Tilers and screeding crews lay semi-dry mortar as a bed for tiles, stone or wood. Today they kneel to pull it flat by hand, which is slow, hard on backs and uneven from room to room. They need a battery-powered, laser-guided mortar levelling robot. Workers tip and roughly spread the mortar. The machine then brings it to the plane of the rotary laser already on site.

It has to stand and travel on the bed it has just levelled without spoiling it. It works indoors among wet mortar, grit and splashes. Two people carry it over thresholds, and it must pass an 800 mm doorway.

The maker is a small sheet-metal and machining shop that assembles by hand. No single forming tool may cost more than 3,000 euro, and its deburring tumbler takes parts up to 300 mm long.

| Target or limit | Value |
|---|---|
| Yearly volume | 200 |
| Works cost | at most 9,000 euro |
| Supply and rated power | 48 V battery, 300 W |
| Running time | 4 h per charge |
| Output | at least 20 m²/h |
| Flat lane in one pass | at least 500 mm wide |
| Height adjustment of the cut | at least 80 mm |
| Flatness | 3 mm under a 2 m straightedge |
| Loose mortar moved at once | 5 kg |
| Mean pressure on the fresh bed | at most 20 kPa |
| Length × width × height, in any working position | at most 850 × 800 × 750 mm |
| Mass | at most 80 kg |
| Protection of the electrics | IP54 |
| Emergency stop | cuts drive power; raised weights stay held; no restart until asked |

The designer's answer:

**What the fresh bed allows**

The bed sets the layout. At the 80 kg limit the machine weighs 785 N, so 20 kPa needs at least 0.039 m² of contact. The lane must also be wider than the machine's own track, or it will stand on uncut mortar.

| Way to travel | At the brief's limits | Verdict |
|---|---|---|
| Four wheels, 60 wide, 40 mm contact | 785 N / 9,600 mm² = 82 kPa | ruts the bed |
| Two tracks | pressure is possible | turning scrubs the bed |
| Skids and a stepping sole | flat contact, lifted before each move | chosen |

Two skids of 388 × 62 mm give 0.048 m². The sole, 380 × 334 mm, gives 0.127 m². They carry the machine in turn. The sole goes down, the box rides 60 mm forward over it, and the skids land again. The sole also shifts 60 mm sideways and turns ±10°.

**Cutting the lane**

| Tool | Why it wins or loses |
|---|---|
| Dragged blade | the 5 kg heap stays in front of it |
| Auger across the whole lane | 500 mm against 117 mm of full flight: 4.3 × 3 N m = 13 N m at the same bite, and both ends need height control |
| Short auger swept along a rail | one small motor and one height axis; chosen |

The auger is 110 mm across and sweeps ±275 mm. That cuts 550 mm flat, just over the skids' outer width of 548 mm. At 600 rpm and 220 mm/s it advances 22 mm a turn and leaves ridges of 22² / (8 × 55) = 1.1 mm. At 300 mm/s they would be 2 mm, too much of a 3 mm tolerance.

One pass takes 2.5 s, two foot strokes about 1.4 s and the step 0.2 s. Each cycle levels 0.06 × 0.55 m, or about 29 m²/h before acceleration and turns.

**Lifting the machine on one crank**

A 20 N m module on a rack would give 20 / 0.0195 = 1,026 N, and would push at one place only. On a crank of 16 mm throw it gives 1,250 N at mid stroke and more toward the ends. One shaft with two eccentrics also keeps both sides level. Four 16 mm columns in 70 mm ball bushes guide the lift frame. The sole drops 17 mm below the skids and rises 13 mm above them.

Oldham couplings join the modules to the crank and the sole, so the bearings of these two modules carry no weight. A crossed roller ring carries the sole.

**Eight axes from few parts**

Cost decides here: six axes use two sizes of joint module with one flange, and three use the same pinion. Needs below use estimated moving masses: 13 kg on the sweep carriage, 10 kg of it on the height axis.

| Axis | Needs | Gets |
|---|---|---|
| Foot lift | 70 × 9.81 = 687 N | 1,250 N |
| Step, shift | 70 kg to 0.3 m/s in 0.1 s: 210 N | 6 / 0.0195 = 308 N |
| Turn | 70 × (0.7² + 0.7²) / 12 = 5.7 kg m², to 15°/s in 0.2 s: 7.5 N m | 20 N m |
| Sweep | 5 × 9.81 = 49 N drag, and 18 kg × 3 m/s² = 54 N: 103 N | 308 N |
| Head height | 98 N | 400 N |
| Head tilt | 50 N × 0.188 m = 9.4 N m | 20 N m |
| Auger | 49 N × 0.055 m = 2.7 N m | 3 N m |

The auger has the least margin. Its belt sees 3 / 0.0159 = 189 N, and 377 N at the motor's 6 N m peak, against a rating of 420 N.

The head hangs 185 mm ahead of the sweep rails. Over their 92 mm spacing that is 13 × 9.81 × 185 / 92 = 256 N, small beside 11.4 kN carriages. At full sweep it moves the centre of mass 13 × 275 / 70 = 51 mm sideways. The sole still reaches 137 mm at the worst shift. Ahead, it ends only about 80 mm past the centre of mass after a step; braking at 3 m/s² tips the box if its centre of mass lies more than 80 × 9.81 / 3 = 262 mm above the bed, which has to be checked. The battery sits at the rear against the overhang.

**Following the laser**

A camera reads the laser's line on a shaded screen above the hood. A ball screw of 4 mm lead sets the height over 100 mm, and an inclinometer serves the ±3° tilt.

**Keeping mortar out**

The long rack's teeth face down. A plate and bellows cover the height rails below their carriages, a trough closes the hood over the auger, and the spindle has a lip seal behind a greased labyrinth. The box has sponge seals, filter mats and a wall that separates the deck openings from the electrics.

**Making 200 a year**

An injection mould for a 346 × 610 mm lid would far exceed 3,000 euro, so the lid is vacuum formed.

| Pieces | Material and process | What it asks of the shape |
|---|---|---|
| Deck, shelf, beam, foot and head plates | 6061-T6, laser-cut, milled | guide beds 1 mm deep, one locating wall |
| Blocks, posts, crossbars, angles, grip bars | 6061-T6, sawn, drilled | stock sections; the grip bars' edges are rounded on the mill |
| Belt case and cover, bearing housing | 6061-T6, milled | each pocket open to a face |
| Shell, hood, bridge | 5052, laser-cut, bent, welded, coated | constant sheet, rolled corners |
| Skids, guards, shoe | 304, laser-cut, some bent | flush screws under the skids and the shoe |
| Auger | 304, turned shaft, pressed flights, welded | rim turned after welding |
| Spindle | 420, turned, hardened, ground | ground seats |
| Racks, pinions, crank, couplings | C45, turned or sawn, milled, hobbed | open slots and keyways |
| Columns | hardened shaft steel, cut, tapped | plain rod |
| Lid | ABS, vacuum formed, routed | 3° draft, rounded edges |
| Louvres, belt guard | PA12, sintered | no tool needed |
| Circuit boards | FR4, reflowed | flat, on standoffs |

Long plates won't fit the tumbler, so their edges are deburred by hand or on the mill.

**Bought parts, power and leads**

Modules, motors, guides, bearings, battery, drivers, camera and controls are bought. The pack holds 48 × 30 = 1,440 Wh; four hours at 300 W takes 1,200 Wh.

Two contactors in series feed the drives. The stop button drops both, and brakes then close on every axis except the auger, whose driver shorts the motor's phases. With one relay for both coils, a single stuck contact would hold both contactors in. So each coil has its own relay on the control board, released by its own contact of the stop button. The controller reads a guided break contact on each relay, and a stuck one blocks the start. Head leads run through a drag chain of 52 mm bend radius, then a hanging loop that allows for the height travel. Both ends are clamped.

**Assembly and service**

The crank goes on the deck, and the foot is built on a bench and pinned to the links. Legs, beam, carriage and head follow, then battery, panel and shell. Two set screws free the worn auger, which draws out forward. The outlet grille pulls off its magnets to free the filter.

**Check against the brief**

| Target | Verdict |
|---|---|
| 200 a year | the processes suit it; the lid's mould and the flights' press tool have to be quoted against 3,000 euro each |
| 9,000 euro | not costed, so open until parts and labour are priced; shared modules and pinions, cut sheet and the formed lid serve it |
| 48 V, 300 W | 48 V met; the average draw is to be tested against 300 W |
| 4 h | 4.8 h by capacity at 300 W; to be tested |
| 20 m²/h | 29 calculated; to be tested |
| 500 mm lane | met, 550 mm |
| 80 mm height adjustment | met, 100 mm |
| 3 mm in 2 m | to be tested; ridges take 1.1 mm |
| 5 kg of mortar | to be tested; auger torque is close |
| 20 kPa mean | met, 687 N / 0.048 m² = 14.3 kPa on the skids, and 17.3 kPa on one at full sweep |
| Size | met, about 757 × 719 × 670 mm over all movements with the lid shut, within 850 × 800 × 750 mm and an 800 mm doorway |
| 80 kg | met, 70 kg |
| IP54 | to be tested; it covers the electrics only |
| Emergency stop | not met if the main contactor sticks, until the resistor below is cut off too; then to be tested |

These weak spots stay open. The last names a change that must be made before release; the model still lacks it:
- The overhanging head loads the front of the skids above the mean pressure. They bear on only 3 × 112 = 336 mm of their length and peak at 2 × 687 / (124 × 336) = 33 kPa, or 40 kPa on one at full sweep. If that marks a test bed, they must reach further forward.
- The short racks run open in grease, which holds grit; if they wear in a trial, they need covers.
- The sole turns fully only near mid-shift, because it comes within 15 mm of a skid; the controller must limit it elsewhere.
- The auger has no holding brake, for a spring-applied one would not fit under the hood. It would coast after a stop, so its driver shorts the motor's phases when drive power drops; how soon the auger then stands still has to be timed.
- The two folding handles lie about 200 mm behind the centre of mass, and alone would let the head end drop. A grip bar under each end of the shelf, about 70 mm ahead of the centre of mass, lets two people hold the machine level with the head at mid-sweep. The bars lie below the drag chain and clear it at full sweep, but they take 70 × 200 / 270 = 52 kg of the load. The handles still need a label against lifting by them alone, and two people must try carrying 35 kg each.
- A strip of 80 to 90 mm along side walls is left for hand finishing; the buyer has to be asked if that will do.
- The resistor that charges the drive rail lies across the second contactor. If the main contactor stays closed after a stop, the resistor goes on feeding the rail. It needs a contact of the second contactor's relay in series, which the stop button opens too.

design.py (build123d, millimetres) builds the pieces and their assembly, and ends with product, the parts list, where each made piece names the folder of its shop programs. Its other words: bodies: what moves as one, the first standing still; joins: how the copies of a body hold; joints: a tree, each at 0 in the pose drawn; after: joints that move first; holds_by: the pair that keeps a setting, or hand, or load; loops: pins that close a linkage; couples: gears, screws, belts and cables; cables: drawn only; order: each copy with the way it comes from, and how far; show: about six seconds of the product at work; slings: cloth or cord fast to two bodies; yearly: how many are made in a year; spec: the ratings, loads, sizes and flows of such a product; turn: leaves its place by turning; drives: what moves each axis; tools: tool points with their payload; unit: two parts of one bought reducer or screw. Part 1 of 5:

FILE: design.py
"""Laser-guided mortar levelling robot: a stepping chassis, a sweep rail and a hooded auger head."""

import functools
import math

from build123d import *


UP, DOWN, FORE, AFT, FAR, NEAR = (0, 0, 1), (0, 0, -1), (1, 0, 0), (-1, 0, 0), (0, 1, 0), (0, -1, 0)
LOW = (Align.CENTER, Align.CENTER, Align.MIN)
SIDES = (-1, 1)
LEAD_IN = 0.5  # chamfer on bores, spigots and shaft ends
EDGE_BREAK, CORNER_R = 0.3, 2  # on the cut edges and corners that a hand meets
PLAY = 0.04  # comes off a spigot or a sliding shaft
GRIP = 0.02  # interference of a pressed bearing or dowel
DOWEL_D, DOWEL_L, DOWEL_IN, DOWEL_HOLE = 4, 12, 7, 8  # a dowel stands so far in its pressed hole, which is so deep
BED, BED_R, BED_PLAY = 1, 7, 1  # rails, racks and carriages lie in milled beds, against one wall and clear of the other

# ---------------------------------------------------------------- legs and frame
SKID_X0, SKID_X1, SKID_W, SKID_T, SKID_Y = -157, 231, 62, 5, 243
POST_XS, POST_Y, POST_W, POST_T = (-137, 201), 262, 40, 10
POST_RING, POST_RING_Z = 31, 44
POST_HOLES, POST_PIN_Z = [(-4, 96), (9, 93)], 29
ANGLE_H, ANGLE_FOOT, ANGLE_T = 62, 36, 8
BAR_W, BAR_H = 20, 30
DECK_Z, DECK_T = 151, 8
DECK_TOP = DECK_Z + DECK_T
DECK_WINDOW = (-38, 50, -70, 170)  # way for the step module and the chassis cables
LINK_SLOT = (60, 146, 86, 123)
HARNESS_HOLE = (78, 126, -178, -145)
SHELF_X0, SHELF_T = 173.2, 12
SHELF_TOP = DECK_Z + SHELF_T
SHELF_SLOT = (185, 225, -216, -179)
SHELF_HOLES_X, SHELF_HOLES_Y = (180, 209, 238), 338
GRIP_BAR_L, GRIP_BAR_W, GRIP_BAR_R = 110, 20, 5  # a handhold under each end of the shelf, below the chain
BEAM_X, BEAM_T, BEAM_L, BEAM_TOP, BEAM_HOLE_Z = 244, 12, 690, 284, 199
BEAM_FACE, BEAM_WEB = BEAM_X + BEAM_T - BED, BEAM_T - BED  # the floor of the beds, and the metal under it
BEAM_DOWEL_Y, BEAM_SCREW_Z = 220, DECK_Z + SHELF_T / 2  # the beam lies against the shelf's milled edge, on two dowels
DOWEL_SLOT = (DOWEL_D + 2, DOWEL_D + PLAY)  # the far dowel stands in a slot along the beam, and sets only its height
FOOT_BLOCK_X0, FOOT_BLOCK_Y, FOOT_BLOCK_W, FOOT_BLOCK_T = 192, 312, 40, 10
FAR_FOOT_X0 = 227  # the far foot leaves the chain's lane free
STOP_L, STOP_H, STOP_T = 24, 26, 3

# ---------------------------------------------------------------- guides, gears and joint modules
# Profile rails: width, height, hole pitch, screw, depth under the screw's head; the carriage's height, width, length, hole grid and thread depth
RAIL_15 = dict(w=15, h=15, pitch=60, screw=4, grip=9.7, top=28, wide=34, long=61.4, steel=39.4, gap=4.3, grid=(26, 26), deep=5)
RAIL_12 = dict(w=12, h=8, pitch=25, screw=3, grip=3.5, top=13, wide=27, long=34.7, steel=21.7, gap=3, grid=(15, 20), deep=3.5)
SWEEP_RAIL_ZS = (179, 271)
CHASSIS_RAIL_L, HEIGHT_RAIL_L = 280, 190
GEAR_M, PINION_TEETH, BACKLASH = 1.5, 26, 0.12
PINION_R, TOOTH_PITCH = GEAR_M * PINION_TEETH / 2, math.pi * GEAR_M
PINION_HUB, PINION_L = 9, 23
RACK_H, RACK_W, RACK_SCREW_LINE, RACK_GRIP = 15, 20, -8, 13.5
LONG_RACK_TEETH, SHORT_RACK_TEETH, SHORT_RACK_SCREWS = 129, 21, (-35, 0, 35)
MODULE_D, MODULE_PILOT, MODULE_RING, MODULE_NOSE = 80, 50, 66, 4  # 48 V joint modules share one flange
OUTPUT_D, OUTPUT_RING, OUTPUT_PILOT = 34, 24, 10
FAST_MODULE_L, SLOW_MODULE_L, MODULE_THREAD = 46, 62, 10  # each with its brake
# Oldham couplings pass only torque to the lift shaft and to the sole, which have bearings of their own
DOG_T, DOG_GRIP, CROSS_T, TONGUE_W, TONGUE_H, END_FLOAT = 8, 3.5, 10, 8, 6, 0.5
TONGUE_PLAY = 0.1  # comes off each tongue, so that it slides in its slot
OLDHAM_L = DOG_T + CROSS_T + 2 * END_FLOAT

# ---------------------------------------------------------------- stepping chassis
STEP, SHIFT, TURN = 60, 60, 10
FOOT_UP, FOOT_DOWN = 13, 17
# Step and shift each carry a block with two rubber buffers, which meet fixed blocks so far past the ends of the range
OVERRUN, BUFFER_D, BUFFER_H, BUFFER_STUD, BUFFER_STUD_L = 3, 20, 15, 6, 10
STOP_BLOCK, STOP_BLOCK_PITCH, STOP_BLOCK_GRIP, STEP_STOP_Y, SHIFT_STOP_X = (24, 40, 24), 24, 17.5, -126, 148
STOP_REACH = STOP_BLOCK[0] + BUFFER_H + OVERRUN
PLATE_T = 8
LIFT_DECK_Z, LIFT_X0, LIFT_X1, LIFT_Y = 112, -160, 235, 211
LIFT_DECK_TOP, LIFT_INNER, LIFT_BOTTOM = LIFT_DECK_Z + PLATE_T, LIFT_Y - PLATE_T, 13
LIFT_WINDOW = (-120, 122, -76, 76)
APRON_X, APRON_T, APRON_Y, APRON_TOP, APRON_DIP = 265, 10, 223, 141, 90
APRON_HOLES = [(151, 28), (193, 25)]
CORNER_L, CORNER_W, CORNER_Z0, CORNER_Z1 = 22, 38, 47, 82
COLUMNS = [(x, s * y) for x, y in ((-125, 175), (143, 58)) for s in SIDES]
COLUMN_D, COLUMN_L, COLUMN_SEAT, COLUMN_LEAD_IN = 16, 119, 4, 1
BUSH_D, BUSH_L, BUSH_FLANGE, BUSH_FLANGE_T, BUSH_RING = 28, 70, 48, 6, 38
CRANK_X, CRANK_Z, THROW, LINK_L = 100, 215, 16, 85
LINK_PIN_Z = CRANK_Z - math.sqrt(LINK_L**2 - THROW**2)
ECCENTRIC_Y, ECCENTRIC_L, LINK_Y, LINK_T, PEDESTAL_Y, PEDESTAL_T, PEDESTAL_W = 100, 16, 103, 10, 124, 16, 64
LUG_T, LUG_W, LUG_H, LINK_BUSH_D = 12, 30, 22, 12
BRACKET_Y, BRACKET_T, BRACKET_W = 178, 10, 84
COUPLING_L, CRANK_END_D = 24, 14
COUPLING_Y = BRACKET_Y + BRACKET_T - MODULE_NOSE - OLDHAM_L
FOOT_X, FOOT_Y = 70, -SHIFT / 2  # the turning axis, stepped fully forward and shifted to the near side
STEP_RAIL_Y, STEP_BLOCK_X, STEP_MODULE = 168, 70, (6, 125)
GUIDE_GAP = RAIL_15["top"] - 2 * BED  # from plate to plate
STEP_PLATE_Z, STEP_PLATE = LIFT_DECK_Z - GUIDE_GAP - PLATE_T, (290, 374)
SHIFT_RAIL_X, SHIFT_BLOCK_Y, SHIFT_MODULE_X = 128, 60, FOOT_X - 83
SHIFT_PLATE_T, SHIFT_PLATE = 10, (296, 160)
SHIFT_PLATE_Z = STEP_PLATE_Z - GUIDE_GAP - SHIFT_PLATE_T
SLEW_BORE, SLEW_D, SLEW_H, SLEW_SPLIT, SLEW_INNER_RING, SLEW_OUTER_RING = 55, 120, 15, 85, 65, 105
SLEW_SEAT, SLEW_RELIEF = 1.5, 0.8
SLEW_Z = SHIFT_PLATE_Z + SLEW_SEAT - SLEW_H
SOLE, SOLE_T, SOLE_RING, HUB_D = (380, 334), 5, 104, 124

# ---------------------------------------------------------------- box, lid and fittings
BOX_X, BOX_Y, BOX_R, BOX_TOP, SKIN = 173, 305, 35, 377.5, 2
SPONGE, SQUEEZED = 3, 2  # sponge seals and pads, free and fitted
DECK_SPONGE, DECK_GAP = 5, 3.5  # the seal round the deck, free and fitted
# The shelf backs the foot of the front wall against that seal, and an angle under the deck that of the rear wall
WALL_ANGLE, WALL_ANGLE_X, WALL_SCREW_X = (360, 12, 25, 3), -SHELF_X0, -158  # length, height, foot and wall
RIM_T, RIM_W, LIP_INSET, LIP_T, LIP_H = 3, 11, 8, 1.5, 14  # a rim stiffens the shell's top, and a lip on it reaches into the lid
LID_SEAL_W, LID_SEAL_H, LID_SEAL_LEAD_IN = 7, 13, 4
TAB_X, TAB = 115, (30, 32, 6)  # the shell stands on two tabs and on the handle angles
SHELL_SCREW_Y = BOX_Y - 23
# A wall from the deck to the panel shuts the deck's openings and the crank off from the electrics
WELL, WELL_T, WELL_R, WELL_BAY = (-43.5, 150, -184, 265.5), 1.5, 12, (165.5, 122, 146)  # the bay for the links: its x, and its half widths
LID_Z, LID_TOP, LID_EDGE, LID_BLEND, LID_DRAFT, LID_WALL = 379.5, 424, 20, 5, 3, 3.1
CREASE_X, SLOPE, POCKET_Y, POCKET_Z = -48, 10, 66, 402
CONTROL_X, CONTROL_Y0, CONTROL_PITCH, CONTROL_HOLE, CONTROL_L = 107, -143.5, 55.5, 22.3, 42
BEACON_Y = 236
CONTROL_YS = [*(CONTROL_Y0 + k * CONTROL_PITCH for k in range(7)), BEACON_Y]
GAUGE_Y, GAUGE = -228, (34, 62)
LATCH_X, LATCH, LATCH_CAM_Y = -114, (32, 110), -30
KEEPER_Z, KEEPER, KEEPER_RAMP, CAM_T = 363, (24, 11, 10), (16, 2), 4  # the keeper stands behind the battery's way out
LID_SEAT, LID_SEATS = 0.5, [(CONTROL_X, GAUGE_Y, LID_TOP, GAUGE), (LATCH_X, 0, POCKET_Z, LATCH)]  # routed flat under the bezels
HINGE_X, HINGE_Z, HINGE_YS, LID_OPEN = 163, 352, (-111.5, -5, 111.5), 60
LEAF_T, STUD_DROP, STUD_PITCH, STUD_L, NUT_M4 = 2, 15, 18, 10, (4, 7, 3.2)  # the leaves sit on flush studs
LOUVRE_Y, LOUVRE_Z, LOUVRE, LOUVRE_SLATS = 200, 307, (88, 82), 15
LOUVRE_FLANGE_T, LOUVRE_MAT = 3, (92, 88, 4)  # a filter mat slides in behind each louvre
VENT_Y, VENT_Z, VENT, VENT_T, FAN, FAN_T, FAN_GRID = -212, 227, (110, 60), 15, 50, 15, 40
VENT_GRID, GRILLE_T, GRILLE_SLOT, GRILLE_PITCH = (96, 46), 2, (28, 9), 16
VENT_MAT, MAGNET, MAGNET_GRID = (98, 30, VENT_T), (6, 3), (70, VENT_GRID[1])  # the grille pulls off four magnets and two dowels, and frees the mat
RANGER_X, RANGER_Z, RANGER, RANGER_HOLE = 105, 347, (52, 26), 18.5
HANDLE_X, HANDLE_Z, HANDLE_GRID = -81, 219, (33.5, 43)
HANDLE_ANGLE = (94, 92, 32)  # length, height and foot
CHARGE_Y, CHARGE_Z = -200, 300
BATTERY_X, BATTERY, TRAY_T, STRAP_X, STRAP_W, STRAP_T = -103, (112, 270, 170), 2, 12, 30, 2
BATTERY_TOP = DECK_TOP + TRAY_T + BATTERY[2]
PANEL_Z, PANEL_T, PANEL = 285, 5, (-45, 151, -268, 268)
PANEL_TOP = PANEL_Z + PANEL_T
PILLARS, PILLAR_D = [(x, s * y) for x, y in ((-25, 230), (138, 160)) for s in SIDES], 12
BOARD_T, BOARD_INSET, STANDOFF_L, STANDOFF_D = 1.6, 5, 12, 4.2
BOARD_Z = PANEL_Z + STANDOFF_L
ENTRY_XY, ENTRY, ENTRY_SLOT, ENTRY_GRID = (15, -38), (116, 30, 15), (92, 18), 104  # the frame that seals and grips the leads out of the well
HARNESS = [(ENTRY_XY[0] + 10 * k, ENTRY_XY[1]) for k in range(-4, 5)]
POWER_BOARD, POWER_BOARD_XY = (150, 80), (57, -105)
CONTROL_BOARD, CONTROL_BOARD_XY = (140, 90), (57, 35)
POWER_PLUGS = {"supply": (65, 0), **{name: (x, y) for y, names in ((27, "lift step shift turn"), (-27, "bus auger height head")) for name, x in zip(names.split(), (-45, -15, 15, 45))}}
CONTROL_PLUGS = {
    **{name: (x, -37) for name, x in (("supply", -50), ("coil", -32), ("fan", -17), ("bus", 14), ("near ranger", 32), ("radio", 50))},
    **{name: (x, 37) for name, x in (("vision", -50), ("far ranger", -32), ("home", -15), ("stop", 15), ("lid", 43))},
}
DRIVE_LEAD, HOME_LEAD = 5, 3
CLIP_T, CLIP_W, CLIP_GRIP, CLIP_REACH, BUNDLE_D = 1.2, 10, 2.6, 8, 12  # P-clips: the screw stands so far beside the loop's bore
HOME_CLIP_LIFT, HOME_LANE_Y, HOME_LANE_Z = HOME_LEAD / 2 + CLIP_T, -151, 205  # the home lead's ways along the deck and behind the beam
UNITS = {  # cased electrics on the panel: length, width, height, place and turn
    "Converter": (96, 74, 32, 22, -210, 90),
    "Main contactor": (56, 44, 52, 83, -210, 90),
    "Contactor": (56, 44, 52, 128, -210, 90),
    "Radio receiver": (50, 36, 22, 110, -38, 0),
    "Vision computer": (90, 80, 38, 10, 142, 90),
    "Height driver": (80, 56, 28, 100, 142, 90),
    "Auger driver": (110, 56, 34, 55, 234, 0),
}

# ---------------------------------------------------------------- sweep carriage and chain
SWEEP, HEAD_DOWN, HEAD_UP, TILT = 275, 20, 80, 3  # the sweep cuts flat over both skids
CARRIAGE_X, CARRIAGE_Y, CARRIAGE_Z0, CARRIAGE_Z1 = BEAM_FACE + RAIL_15["top"], 71, 127, 335
CARRIAGE_FACE = CARRIAGE_X + PLATE_T
SWEEP_BLOCK_Y, SWEEP_PINION_Z, SWEEP_SOCKET, RIB_W = 33, 219, 110, 3
SWEEP_BUFFER_Y, SWEEP_BUFFER_D, SWEEP_BUFFER_H, SWEEP_STUD_L = 42, 14, 25, 7  # a buffer behind the carriage meets a screw's head on the beam, ahead of the rail stops
STOP_PIN_D, PIN_HEAD_D = 8, 13
STOP_PIN_Y = SWEEP + OVERRUN / 2 + SWEEP_BUFFER_Y + (SWEEP_BUFFER_D + PIN_HEAD_D) / 2
CHAIN_X, CHAIN_W, CHAIN_H, CHAIN_R, CHAIN_PITCH = 200, 44, 20, 52, 28
CHAIN_FIXED_Y, CHAIN_MOVING_Y, CHAIN_LOOP_Y, CHAIN_GRID = -160, -48, 165, (24, 15)
CHAIN_END_T, ARM_T, ARM_TONGUE = 4.5, 12, 4
ARM_Z = SHELF_TOP + CHAIN_H + 2 * CHAIN_R + CHAIN_END_T
BRIDGE_X0, BRIDGE_Y, BRIDGE_Z0, BRIDGE_Z1, BRIDGE_T = 181, 31, 296, 329, 1.5
ARM_Y = BRIDGE_Y - BRIDGE_T
CARRIAGE_WINDOW = (-28, -2, ARM_Z + ARM_T + 2, BRIDGE_Z1 - 3)  # way for the cables
RELIEF_Y, RELIEF_W, RELIEF_FLANGE, RELIEF_PITCH, RELIEF_GRID = -6, 20, (44, 3), 8, 32  # the strain relief that grips the leads where they leave the chain
HOME_Y, HOME_TOP = 140, 286

# ---------------------------------------------------------------- head
HEIGHT_RAIL_Y, HEIGHT_RAIL_Z, HEIGHT_BLOCK_ZS = 58, CARRIAGE_Z1 - HEIGHT_RAIL_L / 2, (185, 235)
RAIL_GUARD_X1, BELLOWS, BELLOWS_FOLDS, BELLOWS_PLEAT, BELLOWS_WALL = 316, (26, 18), 14, 5, 1.2  # a plate under the rails, and a bellows on each up to its carriage
BELLOWS_L = HEIGHT_BLOCK_ZS[0] - RAIL_12["long"] / 2 - CARRIAGE_Z0
PAD_X, PAD_T, PAD = CARRIAGE_FACE + RAIL_12["top"], 5, (27, 84)
CHEEK_X0, CHEEK_X1, CHEEK_Y, CHEEK_TOP = PAD_X + PAD_T, 497, HEIGHT_RAIL_Y - PLATE_T / 2, 304
# The ball nut stands still in the thrust block. The screw, its bearings and the servo ride on the slide, above a plate that shields them from the mortar
BALL_X, BALL_Y, BALL_D, BALL_LEAD, BALL_BLOCK = 362, -37, 12, 4, (46, 32, 30)
NUT_D, NUT_RING, NUT_FLANGE_T, HEIGHT_OVERRUN = 24, 32, 10, 2
BALL_Z1 = CARRIAGE_Z1 + NUT_FLANGE_T + HEAD_DOWN + HEIGHT_OVERRUN
WEB_T, WEB_Z0 = 10, 248  # the thrust block's web carries the head into the carriage plate
BEARING_PLATE_Z, BEARING_PLATE_T, BEARING_PLATE_X0, BEARING_PLATE_X1, BEARING_SEAT = 197, 12, 339, 392, 6
BEARING_PLATE_TOP = BEARING_PLATE_Z + BEARING_PLATE_T
HOUSING_T, HOUSING_GRID = CARRIAGE_Z1 - BALL_BLOCK[2] - HEAD_UP - HEIGHT_OVERRUN - BEARING_PLATE_TOP, 35
LOCK_THREAD_L, TAB_WASHER_T, TAB_W = 6, 1, 3  # for a KM0 lock nut and its MB0 tab washer
SERVO_W, SERVO_L, SERVO_GRID, SERVO_PILOT, SERVO_RECESS, HEIGHT_BELT_Z, SHAFT_FLAT = 42, 115, 31, 22, 6, 191, 0.5
BELT_SETTING, BELT_GUARD_H, BELT_GUARD_WALL, BELT_GUARD_EAR_H = 1.5, 11.3, 1.2, 6.5
LOOP_X0, LOOP_X1, LOOP_Y, LOOP_Z = 403, 488, -37, 214  # the legs and the foot of the leads' service loop
TILT_X, TILT_Z, TILT_STOP_R, TILT_STOP_D, TILT_STOP_HOLE = 440, 245, 42, 6, 11
TOOL_Y, TOOL_T, HOOD_PLAY = 67, 6, 0.5
TOP_PLATE_X0, TOP_PLATE_X1 = 405, 478
HOOD_X0, HOOD_X1, HOOD_Y, HOOD_Z0, HOOD_Z1 = 288, 545, TOOL_Y + TOOL_T + HOOD_PLAY + SKIN, 135, 385
HOOD_CHAMFER, HOOD_CREASE_X, HOOD_KNEE_Z, HOOD_R = 20, 483, 331, 170
HOOD_SCREW_XZ, HOOD_RANGER_Z = [(352, 223), (377, 188), (376, 139)], 228
AUGER_Z, AUGER_R, AUGER_FIRST_R, AUGER_PITCH, FLIGHT_T = 57, 55, 33, 39, 3
AUGER_D, AUGER_X1, FLIGHT_X0, FLIGHT_PHASE, FLIGHT_TURN, FIRST_TURN = 18, 535, 392, 289, 180, 90
FLIGHT_BORE_R, ROOT_GAP = AUGER_D / 2 + 0.2, 0.3  # the butt welds between the flights fill this gap
CASE_X0, CASE_X1, CASE_Y, CASE_Z0, CASE_Z1, CASE_COVER_T, CASE_WALL = 333, 379, 27, 11, 175, 17, 9
COVER_STEP, COVER_STEP_Z, COVER_WALL = 14, 80, 2.5  # above the bearing the cover is thinner, to pass the sweep module at full height and tilt
CASE_SPLIT, CASE_FLOOR, CASE_POCKET, CASE_LIP = CASE_X0 + CASE_COVER_T, CASE_X1 - CASE_WALL, 38, 2
DOWELS = [(s * 22, 44) for s in SIDES]  # they line the cover's bearing up with the case's
MOTOR_Z, MOTOR_D, MOTOR_RING, MOTOR_PILOT, MOTOR_L, MOTOR_SHAFT_D, MOTOR_RECESS = 149.5, 52, 42, 32, 136, 14, 5
MOTOR_PLATE_T, MOTOR_PLATE_Z0, MOTOR_PLATE_Z1, MOTOR_SETTING = 5, 119, 177, 2  # the plate slides up to tighten the belt
MOTOR_HUB_D, MOTOR_HUB_X, MOTOR_HOLE = 24, CASE_FLOOR - 1, 30  # the motor's pulley runs clear of the case at every setting
MOTOR_SLOTS = [(s * 23, z) for s in SIDES for z in (126, 170)]
NOSE_D, NOSE_FLANGE, NOSE_L, NOSE_RING, SEAL = 42, 54, 11, 48, (28, 38, 7)
COLLAR_D, COLLAR_L, LABYRINTH, SOCKET_L, SOCKET_PLAY = 40, 9, 0.5, 24, 0.08  # the spindle's collar flings the mortar off a greased gap ahead of the seal, and takes the auger
SHOE_T, SHOE_FLAT, SHOE_ANGLE = 3, 12, 15  # a shoe shields the case, 6 above the cut of a new auger, so that wear and tilt leave it clear of the bed
GUARD_Z, GUARD_Y, GUARD_T, GUARD_RIM_Z, GUARD_X1 = 120, 53.5, 1.2, 138, 541  # a trough shuts the hood over the auger
HEEL_X, HEEL_Z, FLOOR_NOTCH = 325, 123, (346, 42)  # a floor on each side of the belt case shuts it behind, but for the sweep module's way
# Toothed belts: pitch, teeth, width, pitch line to the back, to the land and to the tooth's tip, tooth width
AUGER_BELT = dict(pitch=5, teeth=57, wide=15, back=1.2, land=0.57, tip=2.5, tooth=2.8, wheels=(20, 20))
HEIGHT_BELT = dict(pitch=2, teeth=88, wide=6, back=0.38, land=0.25, tip=1.0, tooth=1.0, wheels=(40, 20))
HEIGHT_BELT_SPAN = 57.65
SERVO_Y = BALL_Y + HEIGHT_BELT_SPAN
MAST_X, DISC_D, DISC_FLAT, DISC_T, MAST_FOOT_T, DISC_RING, MAST_HOLE = 449, 82, 32, 8, 5, 70, 12
MAST_Z0, MAST_Z1, MAST_LEG_Y = HOOD_Z1 + DISC_T + MAST_FOOT_T, 471, 30
TABLE_X0, TABLE_X1, TABLE_T = 383, 497, 6
SCREEN_X, SCREEN_T, SCREEN_Y, SCREEN_TOP, VISOR_L, VISOR_T = 387, 6, 42, 563, 35, 2
CLINOMETER, CLINOMETER_XY = (30, 26, 20), (440, 48)
CAMERA_T, CAMERA_W, CAMERA_Z0, CAMERA_Z1, LENS_Z = 17, 32, 432, 521, 497

# Ball bearings: bore, outside, width, the inner ring's outside
BEARINGS = {"6000": (10, 26, 8, 15.1), "6002": (15, 32, 9, 20.4), "6003": (17, 35, 10, 22.8), "6004": (20, 42, 12, 27), "6812": (60, 78, 10, 66), "6905": (25, 42, 9, 30)}
AUGER_X0, FRONT_BEARING_X = CASE_SPLIT - BEARINGS["6003"][2], CASE_FLOOR + CASE_LIP
BALL_BEARING_Z, BALL_BEARINGS_L = BEARING_PLATE_TOP - BEARING_SEAT, 2 * BEARINGS["6000"][2]
WASHER, STOP_WASHER = (20, 5.3, 0, 1.2), (15, 5.3, 0, 1)
# Metric screws: pitch, clearance hole, cap head's diameter, counterbore, button head's diameter, hexagon socket
METRIC = {3: (0.5, 3.4, 5.5, 6, 5.7, 2.5), 4: (0.7, 4.5, 7, 8, 7.6, 3), 5: (0.8, 5.5, 8.5, 10, 9.5, 4), 6: (1, 6.6, 10, 11, 10.5, 5), 8: (1.25, 9, 13, 15, 14, 6)}
CAP, BUTTON, SUNK = "Cap screw", "Button screw", "Countersunk screw"
STANDARDS = {CAP: "ISO4762", BUTTON: "ISO7380", SUNK: "ISO10642"}


# ================================================================ places and patterns
def along(point, way, x_dir=None):
    """A place at the point, with its z along way."""
    return Location(Plane(point, x_dir=x_dir or (FAR if way[0] else FORE), z_dir=way))


def side(y, x=0, z=0):
    """For a plate drawn as seen from the near end: its far face lies at y."""
    return along((x, y, z), NEAR)


def front(x, y=0, z=0):
    """For a plate drawn as seen from the head: its rear face lies at x."""
    return along((x, y, z), FORE)


def ring(d, count, start=45, centre=(0, 0)):
    return [(centre[0] + d / 2 * math.cos(a), centre[1] + d / 2 * math.sin(a)) for a in (math.radians(start + k * 360 / count) for k in range(count))]


def grid(du, dv, centre=(0, 0)):
    return [(centre[0] + i * du / 2, centre[1] + j * dv / 2) for i in SIDES for j in SIDES]


def row(pitch, count, centre=0):
    return [centre + (k - (count - 1) / 2) * pitch for k in range(count)]


def rail_holes(rail, length, centre=0):
    return row(rail["pitch"], int((length - 12) // rail["pitch"]) + 1, centre)


def on(place, points, z=0):
    """Points of a piece's sketch, in the product."""
    return [tuple((place * Pos(u, v, z)).position) for u, v in points]


def ends(x, y, z):
    """Two places at -y and +y, each with its z pointing outward."""
    return [along((x, s * y, z), (0, s, 0)) for s in SIDES]


def mirrored(half):
    """A whole outline from its right half."""
    return half + [(-p[0], *p[1:]) for p in reversed(half)]


def rail_beds(middle, length, spread, rail=RAIL_15):
    """The beds of a pair of rails along x, each with its wall on the inner side."""
    return [(middle - length / 2 - BED_R, middle + length / 2 + BED_R, *sorted((s * (spread - rail["w"] / 2), s * (spread + rail["w"] / 2 + BED_PLAY)))) for s in SIDES]


def block_beds(blocks, spread, edge):
    """The beds of two pairs of carriages along x, open to the plate's edge. One pair lies against its wall, and the other finds its own place."""
    reach, wall = blocks + RAIL_15["long"] / 2 + BED_R, spread - RAIL_15["wide"] / 2
    return [(-reach, reach, wall, edge + 2 * BED_R), (-reach, reach, -edge - 2 * BED_R, BED_PLAY - wall)]


def rack_bed(middle, teeth, line, facing):
    """The bed of a rack along x, with its wall behind the rack. line: the pitch line; facing: 1 if the teeth point to +y."""
    reach = teeth * TOOTH_PITCH / 2 + BED_R
    return (middle - reach, middle + reach, *sorted((line + facing * (GEAR_M - RACK_H), line + facing * (GEAR_M + BED_PLAY))))


def crosswise(beds):
    return [(y0, y1, x0, x1) for x0, x1, y0, y1 in beds]


def clip_at(centre, d, way, tab):
    """A P-clip round a lead of that diameter through the centre. way: off the face that it is screwed to; tab: toward its screw."""
    return along(Vector(centre) - Vector(way) * (d / 2 + CLIP_T), way, tab)


def board_holes(size):
    return [(x, y) for x in row(size[0] / 2 - BOARD_INSET, 3) for y in row(size[1] - 2 * BOARD_INSET, 2)]


POST_ATS = [side(y, x) for x in POST_XS for y in (-POST_Y, POST_Y + POST_T)]
ANGLE_ATS = [Pos(x, s * POST_Y, SKID_T) * Rot(0, 0, 90 + 90 * s) for x in POST_XS for s in SIDES]
SKID_ATS = [Pos(0, s * SKID_Y, 0) for s in SIDES]
BAR_Y = POST_Y - BAR_W / 2
BAR_ATS = [Pos(0, s * BAR_Y, DECK_Z - BAR_H / 2) for s in SIDES]
DECK_AT = SHELF_AT = SHELL_AT = Pos(0, 0, DECK_Z)
BEAM_AT = front(BEAM_X)
FOOT_BLOCK_ATS = [Pos(0, s * FOOT_BLOCK_Y, SHELF_TOP) for s in SIDES]
GRIP_BAR_ATS = [Pos(BEAM_X - GRIP_BAR_L / 2, s * SHELF_HOLES_Y, DECK_Z - GRIP_BAR_W / 2) for s in SIDES]
STOP_ATS = [at for z in SWEEP_RAIL_ZS for at in ends(BEAM_X, BEAM_L / 2, z)]
STOP_PIN_ATS = [front(BEAM_X + BEAM_T, s * STOP_PIN_Y, SWEEP_PINION_Z) for s in SIDES]
COLUMN_ATS = [Pos(x, y, LIFT_DECK_TOP - COLUMN_SEAT) for x, y in COLUMNS]
LONG_RACK_AT = along((BEAM_FACE, 0, SWEEP_PINION_Z + PINION_R), FORE, NEAR)
STEP_RACK_AT = Pos(STEP_MODULE[0] + STEP / 2, STEP_MODULE[1] - PINION_R, STEP_PLATE_Z + PLATE_T - BED)
SHIFT_RACK_AT = Pos(SHIFT_MODULE_X + PINION_R, FOOT_Y, SHIFT_PLATE_Z + SHIFT_PLATE_T - BED) * Rot(0, 0, 90)
LIFT_DECK_AT, APRON_AT, REAR_PLATE_AT = Pos(0, 0, LIFT_DECK_Z), front(APRON_X), front(LIFT_X0)
SIDE_PLATE_ATS = [side(-LIFT_INNER), side(LIFT_Y)]
CORNER_Z = (CORNER_Z0 + CORNER_Z1) / 2
CORNER_ATS = [along((APRON_X, s * LIFT_INNER, CORNER_Z), (0, 0, -s)) for s in SIDES]
STEP_PLATE_AT, SHIFT_PLATE_AT = Pos(FOOT_X, 0, STEP_PLATE_Z), Pos(FOOT_X, FOOT_Y, SHIFT_PLATE_Z)
SLEW_AT, HUB_AT, SOLE_AT = (Pos(FOOT_X, FOOT_Y, z) for z in (SLEW_Z, SOLE_T, 0))
CRANK_AT = along((CRANK_X, 0, CRANK_Z), FAR)
PEDESTAL_ATS = [along((CRANK_X, s * (PEDESTAL_Y + PEDESTAL_T), CRANK_Z), (0, -s, 0), (s, 0, 0)) for s in SIDES]
LUG_ATS = [side(y, CRANK_X, LIFT_DECK_TOP) for y in (1 + LUG_T - LINK_Y, LINK_Y - 1)]
LINK_LEAN = math.degrees(math.asin(THROW / LINK_L))
LINK_ATS = [side(y, CRANK_X + THROW, CRANK_Z) * Rot(0, 0, -LINK_LEAN) for y in (-LINK_Y, LINK_Y + LINK_T)]
BRACKET_AT, COUPLING_AT = side(BRACKET_Y + BRACKET_T, CRANK_X, CRANK_Z), side(COUPLING_Y, CRANK_X, CRANK_Z)
# Joint modules stand on their mounting face, with the output toward their -z
LIFT_MODULE_AT = along((CRANK_X, BRACKET_Y + BRACKET_T, CRANK_Z), FAR, UP)
STEP_MODULE_AT = along((*STEP_MODULE, LIFT_DECK_TOP), UP, NEAR)
SHIFT_MODULE_AT = along((SHIFT_MODULE_X, 0, STEP_PLATE_Z + PLATE_T), UP, FAR)
TURN_MODULE_AT = along((FOOT_X, FOOT_Y, SHIFT_PLATE_Z + SHIFT_PLATE_T), UP, FORE)
SWEEP_MODULE_AT = front(CARRIAGE_FACE, 0, SWEEP_PINION_Z) * Rot(0, 0, SWEEP_SOCKET)
TILT_MODULE_AT = along((TILT_X, CHEEK_Y, TILT_Z), NEAR, UP)
ROLLED = math.degrees(STEP / 2 / PINION_R)  # a pinion's turn from the middle of a short rack
STEP_OUTPUT_AT = STEP_MODULE_AT * Rot(0, 0, ROLLED)
SHIFT_OUTPUT_AT = SHIFT_MODULE_AT * Rot(0, 0, -90 - ROLLED)
SWEEP_OUTPUT_AT = SWEEP_MODULE_AT * Rot(0, 0, 90 - SWEEP_SOCKET)
ON_OUTPUT = Pos(0, 0, -MODULE_NOSE) * Rot(180, 0, 0)
PINION_ATS = [at * ON_OUTPUT for at in (STEP_OUTPUT_AT, SHIFT_OUTPUT_AT, SWEEP_OUTPUT_AT)]
DOG_ATS = [at * ON_OUTPUT for at in (LIFT_MODULE_AT, TURN_MODULE_AT)]
STEP_RAIL_ATS = [along((FOOT_X - STEP / 2, s * STEP_RAIL_Y, LIFT_DECK_Z + BED), DOWN) for s in SIDES]
STEP_BLOCK_ATS = [along((x, y, LIFT_DECK_Z + BED), DOWN) for x, y in grid(2 * STEP_BLOCK_X, 2 * STEP_RAIL_Y, (FOOT_X, 0))]
SHIFT_RAIL_ATS = [along((FOOT_X + s * SHIFT_RAIL_X, 0, STEP_PLATE_Z + BED), DOWN, FAR) for s in SIDES]
SHIFT_BLOCK_ATS = [along((x, y, STEP_PLATE_Z + BED), DOWN, FAR) for x, y in grid(2 * SHIFT_RAIL_X, 2 * SHIFT_BLOCK_Y, (FOOT_X, FOOT_Y))]
SWEEP_RAIL_ATS = [front(BEAM_FACE, 0, z) for z in SWEEP_RAIL_ZS]
SWEEP_BLOCK_ATS = [front(BEAM_FACE, s * SWEEP_BLOCK_Y, z) for s in SIDES for z in SWEEP_RAIL_ZS]
HEIGHT_RAIL_ATS = [along((CARRIAGE_FACE, s * HEIGHT_RAIL_Y, HEIGHT_RAIL_Z), FORE, UP) for s in SIDES]
HEIGHT_BLOCK_ATS = [along((CARRIAGE_FACE, s * HEIGHT_RAIL_Y, z), FORE, UP) for s in SIDES for z in HEIGHT_BLOCK_ZS]
LID_AT, LOUVRE_ATS = Pos(0, 0, LID_Z), [front(BOX_X - SKIN, s * LOUVRE_Y, LOUVRE_Z) for s in SIDES]
VENT_AT, GRILLE_AT = front(BOX_X, VENT_Y, VENT_Z), front(BOX_X + VENT_T, VENT_Y, VENT_Z)
VENT_DOWELS, BEAM_DOWELS = [(0, s * MAGNET_GRID[1] / 2) for s in SIDES], [(s * BEAM_DOWEL_Y, BEAM_SCREW_Z) for s in SIDES]
WALL_ANGLE_AT = Pos(WALL_ANGLE_X - WALL_ANGLE[3], 0, DECK_Z - WALL_ANGLE[3]) * Rot(0, 0, -90)
HANDLE_ATS = [along((HANDLE_X, s * BOX_Y, HANDLE_Z), (0, s, 0), (-s, 0, 0)) for s in SIDES]
HANDLE_ANGLE_ATS, TAB_ATS = ([Pos(x, s * (BOX_Y - SKIN), DECK_TOP) * Rot(0, 0, 90 + 90 * s) for s in SIDES] for x in (HANDLE_X, TAB_X))
RANGER_ATS = ends(RANGER_X, BOX_Y, RANGER_Z) + [front(HOOD_X1, 0, HOOD_RANGER_Z)]
CHARGE_AT = along((-BOX_X, CHARGE_Y, CHARGE_Z), AFT)
KEEPER_AT, TRAY_AT, STRAP_AT = front(SKIN - BOX_X, LATCH_CAM_Y, KEEPER_Z), side(0, BATTERY_X, DECK_TOP), front(BATTERY_X, 0, DECK_TOP)
PANEL_AT, WELL_AT, ENTRY_AT = Pos(0, 0, PANEL_Z), Pos(0, 0, DECK_TOP), Pos(*ENTRY_XY, PANEL_TOP)
UNIT_ATS = {name: Pos(x, y, PANEL_TOP) * Rot(0, 0, turn) for name, (*_, x, y, turn) in UNITS.items()}
POWER_BOARD_AT, CONTROL_BOARD_AT = Pos(*POWER_BOARD_XY, BOARD_Z), Pos(*CONTROL_BOARD_XY, BOARD_Z)
STANDOFFS = on(POWER_BOARD_AT, board_holes(POWER_BOARD)) + on(CONTROL_BOARD_AT, board_holes(CONTROL_BOARD))
CARRIAGE_AT, ARM_AT, BRIDGE_AT, RELIEF_AT = front(CARRIAGE_X), Pos(0, 0, ARM_Z), front(BRIDGE_X0), Pos(CHAIN_X, RELIEF_Y, ARM_Z)
RAIL_GUARD_AT, BELLOWS_ATS = Pos(0, 0, CARRIAGE_Z0), [along((CARRIAGE_FACE, s * HEIGHT_RAIL_Y, CARRIAGE_Z0), FORE, UP) for s in SIDES]
BALL_BLOCK_AT, NUT_AT, HOUSING_AT = side(BALL_Y + BALL_BLOCK[1] / 2), along((BALL_X, BALL_Y, CARRIAGE_Z1), DOWN), Pos(BALL_X, BALL_Y, BEARING_PLATE_TOP)
BALL_SCREW_AT, TAB_WASHER_AT = (along((BALL_X, BALL_Y, BALL_BEARING_Z), way, FAR) for way in (UP, DOWN))
PAD_ATS = [front(PAD_X, s * HEIGHT_RAIL_Y, sum(HEIGHT_BLOCK_ZS) / 2) for s in SIDES]
CHEEK_ATS, BEARING_PLATE_AT = [side(-CHEEK_Y), side(CHEEK_Y + PLATE_T)], Pos(0, 0, BEARING_PLATE_Z)
TILT_HUB_AT, TILT_PIN_AT = side(TOOL_Y, TILT_X, TILT_Z), along((TILT_X, -TOOL_Y, TILT_Z), FAR)
TILT_CAP_AT = along((TILT_X, -CHEEK_Y, TILT_Z), FAR)
NEAR_TOOL_AT, FAR_TOOL_AT = side(-TOOL_Y), side(TOOL_Y)
TOP_PLATE_Z = HOOD_Z1 - SKIN - PLATE_T
TOP_PLATE_AT, BULKHEAD_AT, CASE_AT, CASE_COVER_AT = Pos(0, 0, TOP_PLATE_Z), front(CASE_X1), front(CASE_SPLIT), front(CASE_X0)
NOSE_AT, AUGER_AT, MOTOR_AT = front(CASE_X1, 0, AUGER_Z), front(AUGER_X0, 0, AUGER_Z), front(CASE_X1 + MOTOR_PLATE_T, 0, MOTOR_Z)
MOTOR_PHASE = Rot(0, 0, 180 / AUGER_BELT["wheels"][1])  # the belt has an odd number of teeth
MOTOR_PLATE_AT, MOTOR_SHAFT_AT = front(CASE_X1), MOTOR_AT * MOTOR_PHASE
SHOE_AT, GUARD_AT, HOOD_WRAP_AT = front(CASE_X0), front(CASE_X1 + PLATE_T + 0.5), side(0)
HOOD_SIDE_ATS = [side(SKIN - HOOD_Y), side(HOOD_Y)]
HOOD_FLOOR_ATS = [along((0, 0, HEEL_Z), DOWN), Pos(0, 0, HEEL_Z - GUARD_T)]
FLIGHT_ATS = [front(FLIGHT_X0 + AUGER_PITCH * turn / 360, 0, AUGER_Z) * Rot(0, 0, FLIGHT_PHASE - turn) for turn in (FLIGHT_TURN - FIRST_TURN, *range(FLIGHT_TURN, 7 * FLIGHT_TURN, FLIGHT_TURN))]
DISC_AT, MAST_FOOT_AT, MAST_AT = Pos(MAST_X, 0, HOOD_Z1), Pos(MAST_X, 0, HOOD_Z1 + DISC_T), front(MAST_X - PLATE_T / 2)
TABLE_AT, SCREEN_AT, VISOR_AT, CAMERA_BRACKET_AT = Pos(0, 0, MAST_Z1), front(SCREEN_X), Pos(SCREEN_X, 0, SCREEN_TOP), side(CAMERA_W / 2)
SERVO_AT = Pos(BALL_X, SERVO_Y, BEARING_PLATE_TOP)
HEIGHT_BELT_AT, BELT_GUARD_AT = along((BALL_X, BALL_Y, HEIGHT_BELT_Z), UP, FAR), along((BALL_X, BALL_Y, BEARING_PLATE_Z), DOWN, FAR)
BELT_GUARD_EARS = [(HEIGHT_BELT_SPAN / 2, s * 18.5) for s in SIDES]
END_WASHER_ATS = [along((AUGER_X0, 0, AUGER_Z), AFT), along((CASE_SPLIT + 1 + MOTOR_RECESS, 0, MOTOR_Z), AFT), Pos(BALL_X, BALL_Y, BALL_Z1)]
BELT_X = (CASE_SPLIT + CASE_FLOOR) / 2
AUGER_BELT_AT, CLINOMETER_AT = along((BELT_X, 0, AUGER_Z), FORE, UP), along((*CLINOMETER_XY, TOP_PLATE_Z), DOWN)
HEIGHT_PULLEY_ATS = [HEIGHT_BELT_AT, HEIGHT_BELT_AT * Pos(HEIGHT_BELT_SPAN, 0, 0)]
CHAIN_AT = front(CHAIN_X, CHAIN_LOOP_Y, SHELF_TOP + CHAIN_H / 2 + CHAIN_R)
CONTROL_ATS, LATCH_AT = [Pos(CONTROL_X, y, LID_TOP) for y in CONTROL_YS], Pos(LATCH_X, 0, POCKET_Z - LID_SEAT)
CAM_AT = Pos(LATCH_X, LATCH_CAM_Y, KEEPER_Z)
HINGE_ATS = [side(y, HINGE_X, HINGE_Z) for y in HINGE_YS]
STUD_ATS = [along((BOX_X, v, HINGE_Z - STUD_DROP), AFT) for y in HINGE_YS for v in row(STUD_PITCH, 2, y)]
STRIKER_ATS = [Pos(FOOT_X, STEP_STOP_Y, STEP_PLATE_Z + PLATE_T), along((SHIFT_STOP_X, FOOT_Y, SHIFT_PLATE_Z + SHIFT_PLATE_T), UP, FAR)]
STEP_STOP_ATS = [along((x, STEP_STOP_Y, LIFT_DECK_Z), DOWN) for x in (FOOT_X - STEP - STOP_REACH, FOOT_X + STOP_REACH)]
SHIFT_STOP_ATS = [along((SHIFT_STOP_X, y, STEP_PLATE_Z), DOWN, FAR) for y in (FOOT_Y - STOP_REACH, FOOT_Y + SHIFT + STOP_REACH)]
BUFFER_ATS = [at * along((s * STOP_BLOCK[0] / 2, 0, GUIDE_GAP / 2), (s, 0, 0)) for at in STRIKER_ATS for s in SIDES]
SWEEP_BUFFER_ATS = [along((CARRIAGE_X, s * SWEEP_BUFFER_Y, SWEEP_PINION_Z), AFT) for s in SIDES]
# Clips hold the head's leads under the deck and at both ends of their service loop, and the home lead all along its way
DECK_CLIP_AT = Pos(150, -183, 0) * Rot(0, 0, -24) * clip_at((0, 0, DECK_Z - BUNDLE_D / 2 - CLIP_T), BUNDLE_D, DOWN, NEAR)
HEAD_CLIP, SLIDE_CLIP = (379, BALL_Y + BALL_BLOCK[1] / 2 + BUNDLE_D / 2 + CLIP_T, 328), (LOOP_X1, BUNDLE_D / 2 + CLIP_T - CHEEK_Y, CHEEK_TOP - 8)
HEAD_CLIP_AT, SLIDE_CLIP_AT = clip_at(HEAD_CLIP, BUNDLE_D, FAR, DOWN), clip_at(SLIDE_CLIP, BUNDLE_D, FAR, AFT)
MOTOR_CLIP = (473, -38, TOP_PLATE_Z - DRIVE_LEAD / 2 - CLIP_T)
MOTOR_CLIP_AT = clip_at(MOTOR_CLIP, DRIVE_LEAD, DOWN, AFT)
WELL_CLIP_ATS = [clip_at((*spot, DECK_TOP + HOME_CLIP_LIFT), HOME_LEAD, UP, tab) for spot, tab in (((HARNESS[0][0], -108), FORE), ((50, HOME_LANE_Y), NEAR))]
UNDER_CLIP_AT = clip_at((143, HOME_LANE_Y, DECK_Z - HOME_CLIP_LIFT), HOME_LEAD, DOWN, FAR)
BEAM_CLIP_ATS = [clip_at((BEAM_X - HOME_CLIP_LIFT, y, HOME_LANE_Z), HOME_LEAD, AFT, DOWN) for y in row(80, 4, -20)]


# ================================================================ screws
# Screws in metal go in with medium thread locker, which also seals those that open into the box or the auger's belt case.
class Screws:
    """A set of like screws. seats: where the heads bear; way: how they go in; grip: what they pass before their thread; twin: the same at the other end of the rail."""

    sets = []

    def __init__(self, kind, d, length, body, way, grip, seats, twin=False):
        self.kind, self.d, self.length, self.body, self.grip = kind, d, length, body, grip
        self.piece = f"{kind} M{d}x{length}"
        self.spots = [(tuple(p), way) for p in seats] + [((x, -y, z), (way[0], -way[1], way[2])) for x, y, z in seats if twin]
        first = sum(len(s.spots) for s in Screws.sets if s.piece == self.piece) + 1
        self.copies = [f"{self.piece}-{first + k}" for k in range(len(self.spots))]
        Screws.sets.append(self)

    def places(self, within=Location()):
        """Each screw's place, with its head toward +z, in the coordinates of the piece that stands at within."""
        return [within.inverse() * along(p, tuple(-w for w in way)) for p, way in self.spots]

    def steps(self):
        ways = list(dict.fromkeys(way for _, way in self.spots))
        return [{"put": [c for c, (_, w) in zip(self.copies, self.spots) if w == way], "from": [-w for w in way], "travel": self.length + 12} for way in ways]


ANGLE_SCREWS = Screws(CAP, 4, 18, "frame", NEAR, ANGLE_T, [(x, ANGLE_T - POST_Y, z) for px in POST_XS for x, z in ring(POST_RING, 5, 90, (px, POST_RING_Z))], True)
SKID_SCREWS = Screws(SUNK, 5, 12, "frame", UP, SKID_T, [(x, SKID_Y, 0) for px in POST_XS for x in row(22, 2, px)], True)
POST_SCREWS = Screws(CAP, 6, 25, "frame", FAR, POST_T, [(x, -POST_Y - POST_T, DECK_Z - BAR_H / 2) for px in POST_XS for x in row(22, 2, px)], True)
DECK_SCREWS = Screws(CAP, 6, 20, "frame", DOWN, DECK_T, [(x, BAR_Y, DECK_TOP) for x in row(128, 3, 28)], True)
SHELF_SCREWS = Screws(BUTTON, 6, 25, "frame", DOWN, SHELF_T, [(235, BAR_Y, SHELF_TOP)], True)
LANE_SCREWS = Screws(SUNK, 6, 25, "frame", DOWN, SHELF_T, [(222, BAR_Y, SHELF_TOP)], True)  # flush, for the chain rolls over them
BEAM_SCREWS = Screws(BUTTON, 5, 20, "frame", AFT, BEAM_WEB, [(BEAM_FACE, y, BEAM_SCREW_Z) for y in row(110, 6)])
FOOT_BLOCK_SCREWS = Screws(BUTTON, 6, 20, "frame", DOWN, FOOT_BLOCK_T, [(222, -FOOT_BLOCK_Y, SHELF_TOP + FOOT_BLOCK_T)])
FAR_FOOT_SCREWS = Screws(BUTTON, 6, 20, "frame", DOWN, FOOT_BLOCK_T, [((FAR_FOOT_X0 + BEAM_X) / 2, y, SHELF_TOP + FOOT_BLOCK_T) for y in row(24, 2, FOOT_BLOCK_Y)])
GRIP_BAR_SCREWS = Screws(SUNK, 4, 20, "frame", DOWN, SHELF_T, [(x, SHELF_HOLES_Y, SHELF_TOP) for x in SHELF_HOLES_X], True)  # flush, for the chain rolls over them too
FOOT_BEAM_SCREWS = Screws(SUNK, 4, 20, "frame", AFT, BEAM_WEB, [(BEAM_FACE, FOOT_BLOCK_Y, SHELF_TOP + FOOT_BLOCK_T / 2)], True)
SWEEP_RAIL_SCREWS = Screws(CAP, 4, 16, "frame", AFT, RAIL_15["grip"], [p for at in SWEEP_RAIL_ATS for p in on(at, [(u, 0) for u in rail_holes(RAIL_15, BEAM_L)], RAIL_15["grip"])])
STOP_SCREWS = Screws(SUNK, 3, 10, "frame", FAR, STOP_T, [(BEAM_X + BEAM_WEB / 2, -BEAM_L / 2 - STOP_T, z) for rz in SWEEP_RAIL_ZS for z in row(13, 2, rz)], True)
LONG_RACK_SCREWS = Screws(CAP, 4, 20, "frame", AFT, RACK_GRIP, on(LONG_RACK_AT, [(u, RACK_SCREW_LINE) for u in row(114, 6)], RACK_GRIP))

HOME_SCREWS = Screws(CAP, 4, 12, "frame", FORE, 5, [(BEAM_X - 5, y, HOME_TOP - 32) for y in row(30, 2, HOME_Y)])
CHAIN_FIXED_SCREWS = Screws(CAP, 4, 30, "frame", DOWN, CHAIN_H, on(Pos(CHAIN_X, CHAIN_FIXED_Y, SHELF_TOP + CHAIN_H), grid(*CHAIN_GRID)))
BUSH_SCREWS = Screws(CAP, 4, 14, "frame", UP, BUSH_FLANGE_T, [(x, y, DECK_Z - BUSH_FLANGE_T) for c in COLUMNS for x, y in ring(BUSH_RING, 4, 45, c)])
PEDESTAL_SCREWS = Screws(CAP, 6, 20, "frame", UP, DECK_T, [(x, PEDESTAL_Y + PEDESTAL_T / 2, DECK_Z) for x in row(44, 2, CRANK_X)], True)
BRACKET_SCREWS = Screws(CAP, 5, 20, "frame", UP, DECK_T, [(x, BRACKET_Y + BRACKET_T / 2, DECK_Z) for x in row(32, 3, CRANK_X)])
LIFT_MODULE_SCREWS = Screws(CAP, 4, 16, "frame", FAR, BRACKET_T, on(LIFT_MODULE_AT, ring(MODULE_RING, 4), -BRACKET_T))
LIFT_DOG_SCREWS, TURN_DOG_SCREWS = (Screws(CAP, 4, 10, body, way, DOG_GRIP, on(at, ring(OUTPUT_RING, 4), DOG_GRIP)) for body, way, at in zip(("crank", "sole"), (FAR, UP), DOG_ATS))
COLUMN_SCREWS = Screws(CAP, 6, 16, "lift frame", UP, PLATE_T - COLUMN_SEAT, on(LIFT_DECK_AT, COLUMNS))
LUG_SCREWS = Screws(CAP, 5, 16, "lift frame", UP, PLATE_T, [(x, LINK_Y - 1 - LUG_T / 2, LIFT_DECK_Z) for x in row(20, 2, CRANK_X)], True)
LIFT_DECK_SCREWS = Screws(CAP, 4, 16, "lift frame", DOWN, PLATE_T, [(x, LIFT_Y - PLATE_T / 2, LIFT_DECK_TOP) for x in row(120, 4, 42)], True)
REAR_PLATE_SCREWS = Screws(CAP, 4, 16, "lift frame", FAR, PLATE_T, [(LIFT_X0 + 2 + PLATE_T / 2, -LIFT_Y, z) for z in (62, 98)], True)
CORNER_SIDE_SCREWS = Screws(BUTTON, 6, 20, "lift frame", FAR, PLATE_T, [(APRON_X - 14, -LIFT_Y, z) for z in row(20, 2, CORNER_Z)], True)
APRON_SCREWS = Screws(BUTTON, 5, 20, "lift frame", AFT, APRON_T, [(APRON_X + APRON_T, 176, z) for z in row(16, 2, CORNER_Z)], True)
STEP_RAIL_SCREWS = Screws(CAP, 4, 16, "lift frame", UP, RAIL_15["grip"], [p for at in STEP_RAIL_ATS for p in on(at, [(u, 0) for u in rail_holes(RAIL_15, CHASSIS_RAIL_L)], RAIL_15["grip"])])
STEP_STRIKER_SCREWS, SHIFT_STRIKER_SCREWS, STEP_STOP_SCREWS, SHIFT_STOP_SCREWS = (
    Screws(CAP, 6, 25, body, way, STOP_BLOCK_GRIP, [p for at in ats for p in on(at, [(0, v) for v in row(STOP_BLOCK_PITCH, 2)], STOP_BLOCK_GRIP)])
    for body, way, ats in (("step plate", DOWN, STRIKER_ATS[:1]), ("shift plate", DOWN, STRIKER_ATS[1:]), ("lift frame", UP, STEP_STOP_ATS), ("step plate", UP, SHIFT_STOP_ATS))
)
STEP_MODULE_SCREWS = Screws(SUNK, 4, 16, "lift frame", UP, PLATE_T, on(STEP_MODULE_AT, ring(MODULE_RING, 4), -PLATE_T))
STEP_PINION_SCREWS = Screws(CAP, 4, 30, "step pinion", UP, PINION_L, on(PINION_ATS[0], ring(OUTPUT_RING, 4), PINION_L))
STEP_BLOCK_SCREWS = Screws(CAP, 4, 10, "step plate", UP, 6, [p for at in STEP_BLOCK_ATS for p in on(at, grid(*RAIL_15["grid"]), RAIL_15["top"] + 6)])
STEP_RACK_SCREWS = Screws(CAP, 4, 20, "step plate", DOWN, RACK_GRIP, on(STEP_RACK_AT, [(u, RACK_SCREW_LINE) for u in SHORT_RACK_SCREWS], RACK_GRIP))
SHIFT_RAIL_SCREWS = Screws(CAP, 4, 16, "step plate", UP, RAIL_15["grip"], [p for at in SHIFT_RAIL_ATS for p in on(at, [(u, 0) for u in rail_holes(RAIL_15, CHASSIS_RAIL_L)], RAIL_15["grip"])])
SHIFT_MODULE_SCREWS = Screws(SUNK, 4, 16, "step plate", UP, PLATE_T, on(SHIFT_MODULE_AT, ring(MODULE_RING, 4), -PLATE_T))
SHIFT_PINION_SCREWS = Screws(CAP, 4, 30, "shift pinion", UP, PINION_L, on(PINION_ATS[1], ring(OUTPUT_RING, 4), PINION_L))
SHIFT_BLOCK_SCREWS = Screws(CAP, 4, 12, "shift plate", UP, 8, [p for at in SHIFT_BLOCK_ATS for p in on(at, grid(*RAIL_15["grid"]), RAIL_15["top"] + 8)])
SHIFT_RACK_SCREWS = Screws(CAP, 4, 20, "shift plate", DOWN, RACK_GRIP, on(SHIFT_RACK_AT, [(u, RACK_SCREW_LINE) for u in SHORT_RACK_SCREWS], RACK_GRIP))
TURN_MODULE_SCREWS = Screws(CAP, 4, 12, "shift plate", UP, 3.5, on(TURN_MODULE_AT, ring(MODULE_RING, 4), -3.5))
SLEW_OUTER_SCREWS = Screws(CAP, 5, 16, "shift plate", UP, 9.6, on(SLEW_AT, ring(SLEW_OUTER_RING, 8, 22.5), 5.4))
SLEW_INNER_SCREWS = Screws(CAP, 5, 20, "sole", UP, 10, on(SLEW_AT, ring(SLEW_INNER_RING, 8, 22.5), -10))
SOLE_SCREWS = Screws(SUNK, 5, 16, "sole", UP, SOLE_T, on(SOLE_AT, ring(SOLE_RING, 6, 0)))
HANDLE_ANGLE_SCREWS = Screws(CAP, 6, 16, "frame", UP, DECK_T, [(x, SHELL_SCREW_Y, DECK_Z) for x in row(64, 2, HANDLE_X)], True)
TAB_SCREWS = Screws(CAP, 5, 16, "frame", UP, DECK_T, [(TAB_X, SHELL_SCREW_Y, DECK_Z)], True)
WALL_ANGLE_SCREWS = Screws(CAP, 4, 10, "frame", UP, WALL_ANGLE[3], [(WALL_SCREW_X, y, DECK_Z - WALL_ANGLE[3]) for y in row(140, 3)])
HANDLE_SCREWS = Screws(BUTTON, 4, 12, "frame", FAR, 2 + SKIN, [(x, -BOX_Y - 2, z) for x in row(HANDLE_GRID[0], 3, HANDLE_X) for z in row(HANDLE_GRID[1], 2, HANDLE_Z)], True)
FAN_SCREWS = Screws(CAP, 4, 25, "frame", FORE, FAN_T + SKIN, on(VENT_AT, grid(FAN_GRID, FAN_GRID), -FAN_T - SKIN))
VENT_SCREWS = Screws(SUNK, 4, 25, "frame", AFT, VENT_T + SKIN, on(VENT_AT, grid(*VENT_GRID), VENT_T))
KEEPER_SCREWS = Screws(BUTTON, 4, 12, "frame", FORE, SKIN, on(KEEPER_AT, [(u, KEEPER[1] / 2 + 0.5) for u in row(12, 2)], -SKIN))
LATCH_SCREWS = Screws(CAP, 4, 8, "lid", UP, 2, on(LATCH_AT, [(0, 0), (0, 20)], -24))
CAM_SCREW = Screws(CAP, 4, 8, "latch", UP, 0.5, on(CAM_AT, [(0, 0)], -CAM_T))
TRAY_SCREWS = Screws(CAP, 5, 10, "frame", DOWN, TRAY_T + STRAP_T, [(x, BATTERY[1] / 2 + 16, DECK_TOP + TRAY_T + STRAP_T) for x in row(14, 2, BATTERY_X + STRAP_X)], True)
PILLAR_SCREWS = Screws(CAP, 5, 16, "frame", UP, DECK_T, on(DECK_AT, PILLARS))
PANEL_SCREWS = Screws(CAP, 5, 12, "frame", DOWN, PANEL_T, on(PANEL_AT, PILLARS, PANEL_T))
UNIT_SCREWS = Screws(CAP, 4, 8, "frame", DOWN, 3, [p for name, at in UNIT_ATS.items() for p in on(at, [(s * (UNITS[name][0] / 2 + 5), 0) for s in SIDES], 3)])
BOARD_SCREWS = Screws(CAP, 3, 8, "frame", DOWN, BOARD_T, [(x, y, z + BOARD_T) for x, y, z in STANDOFFS])
ENTRY_SCREWS = Screws(CAP, 4, 20, "frame", DOWN, ENTRY[2], on(ENTRY_AT, [(u, 0) for u in row(ENTRY_GRID, 2)], ENTRY[2]))
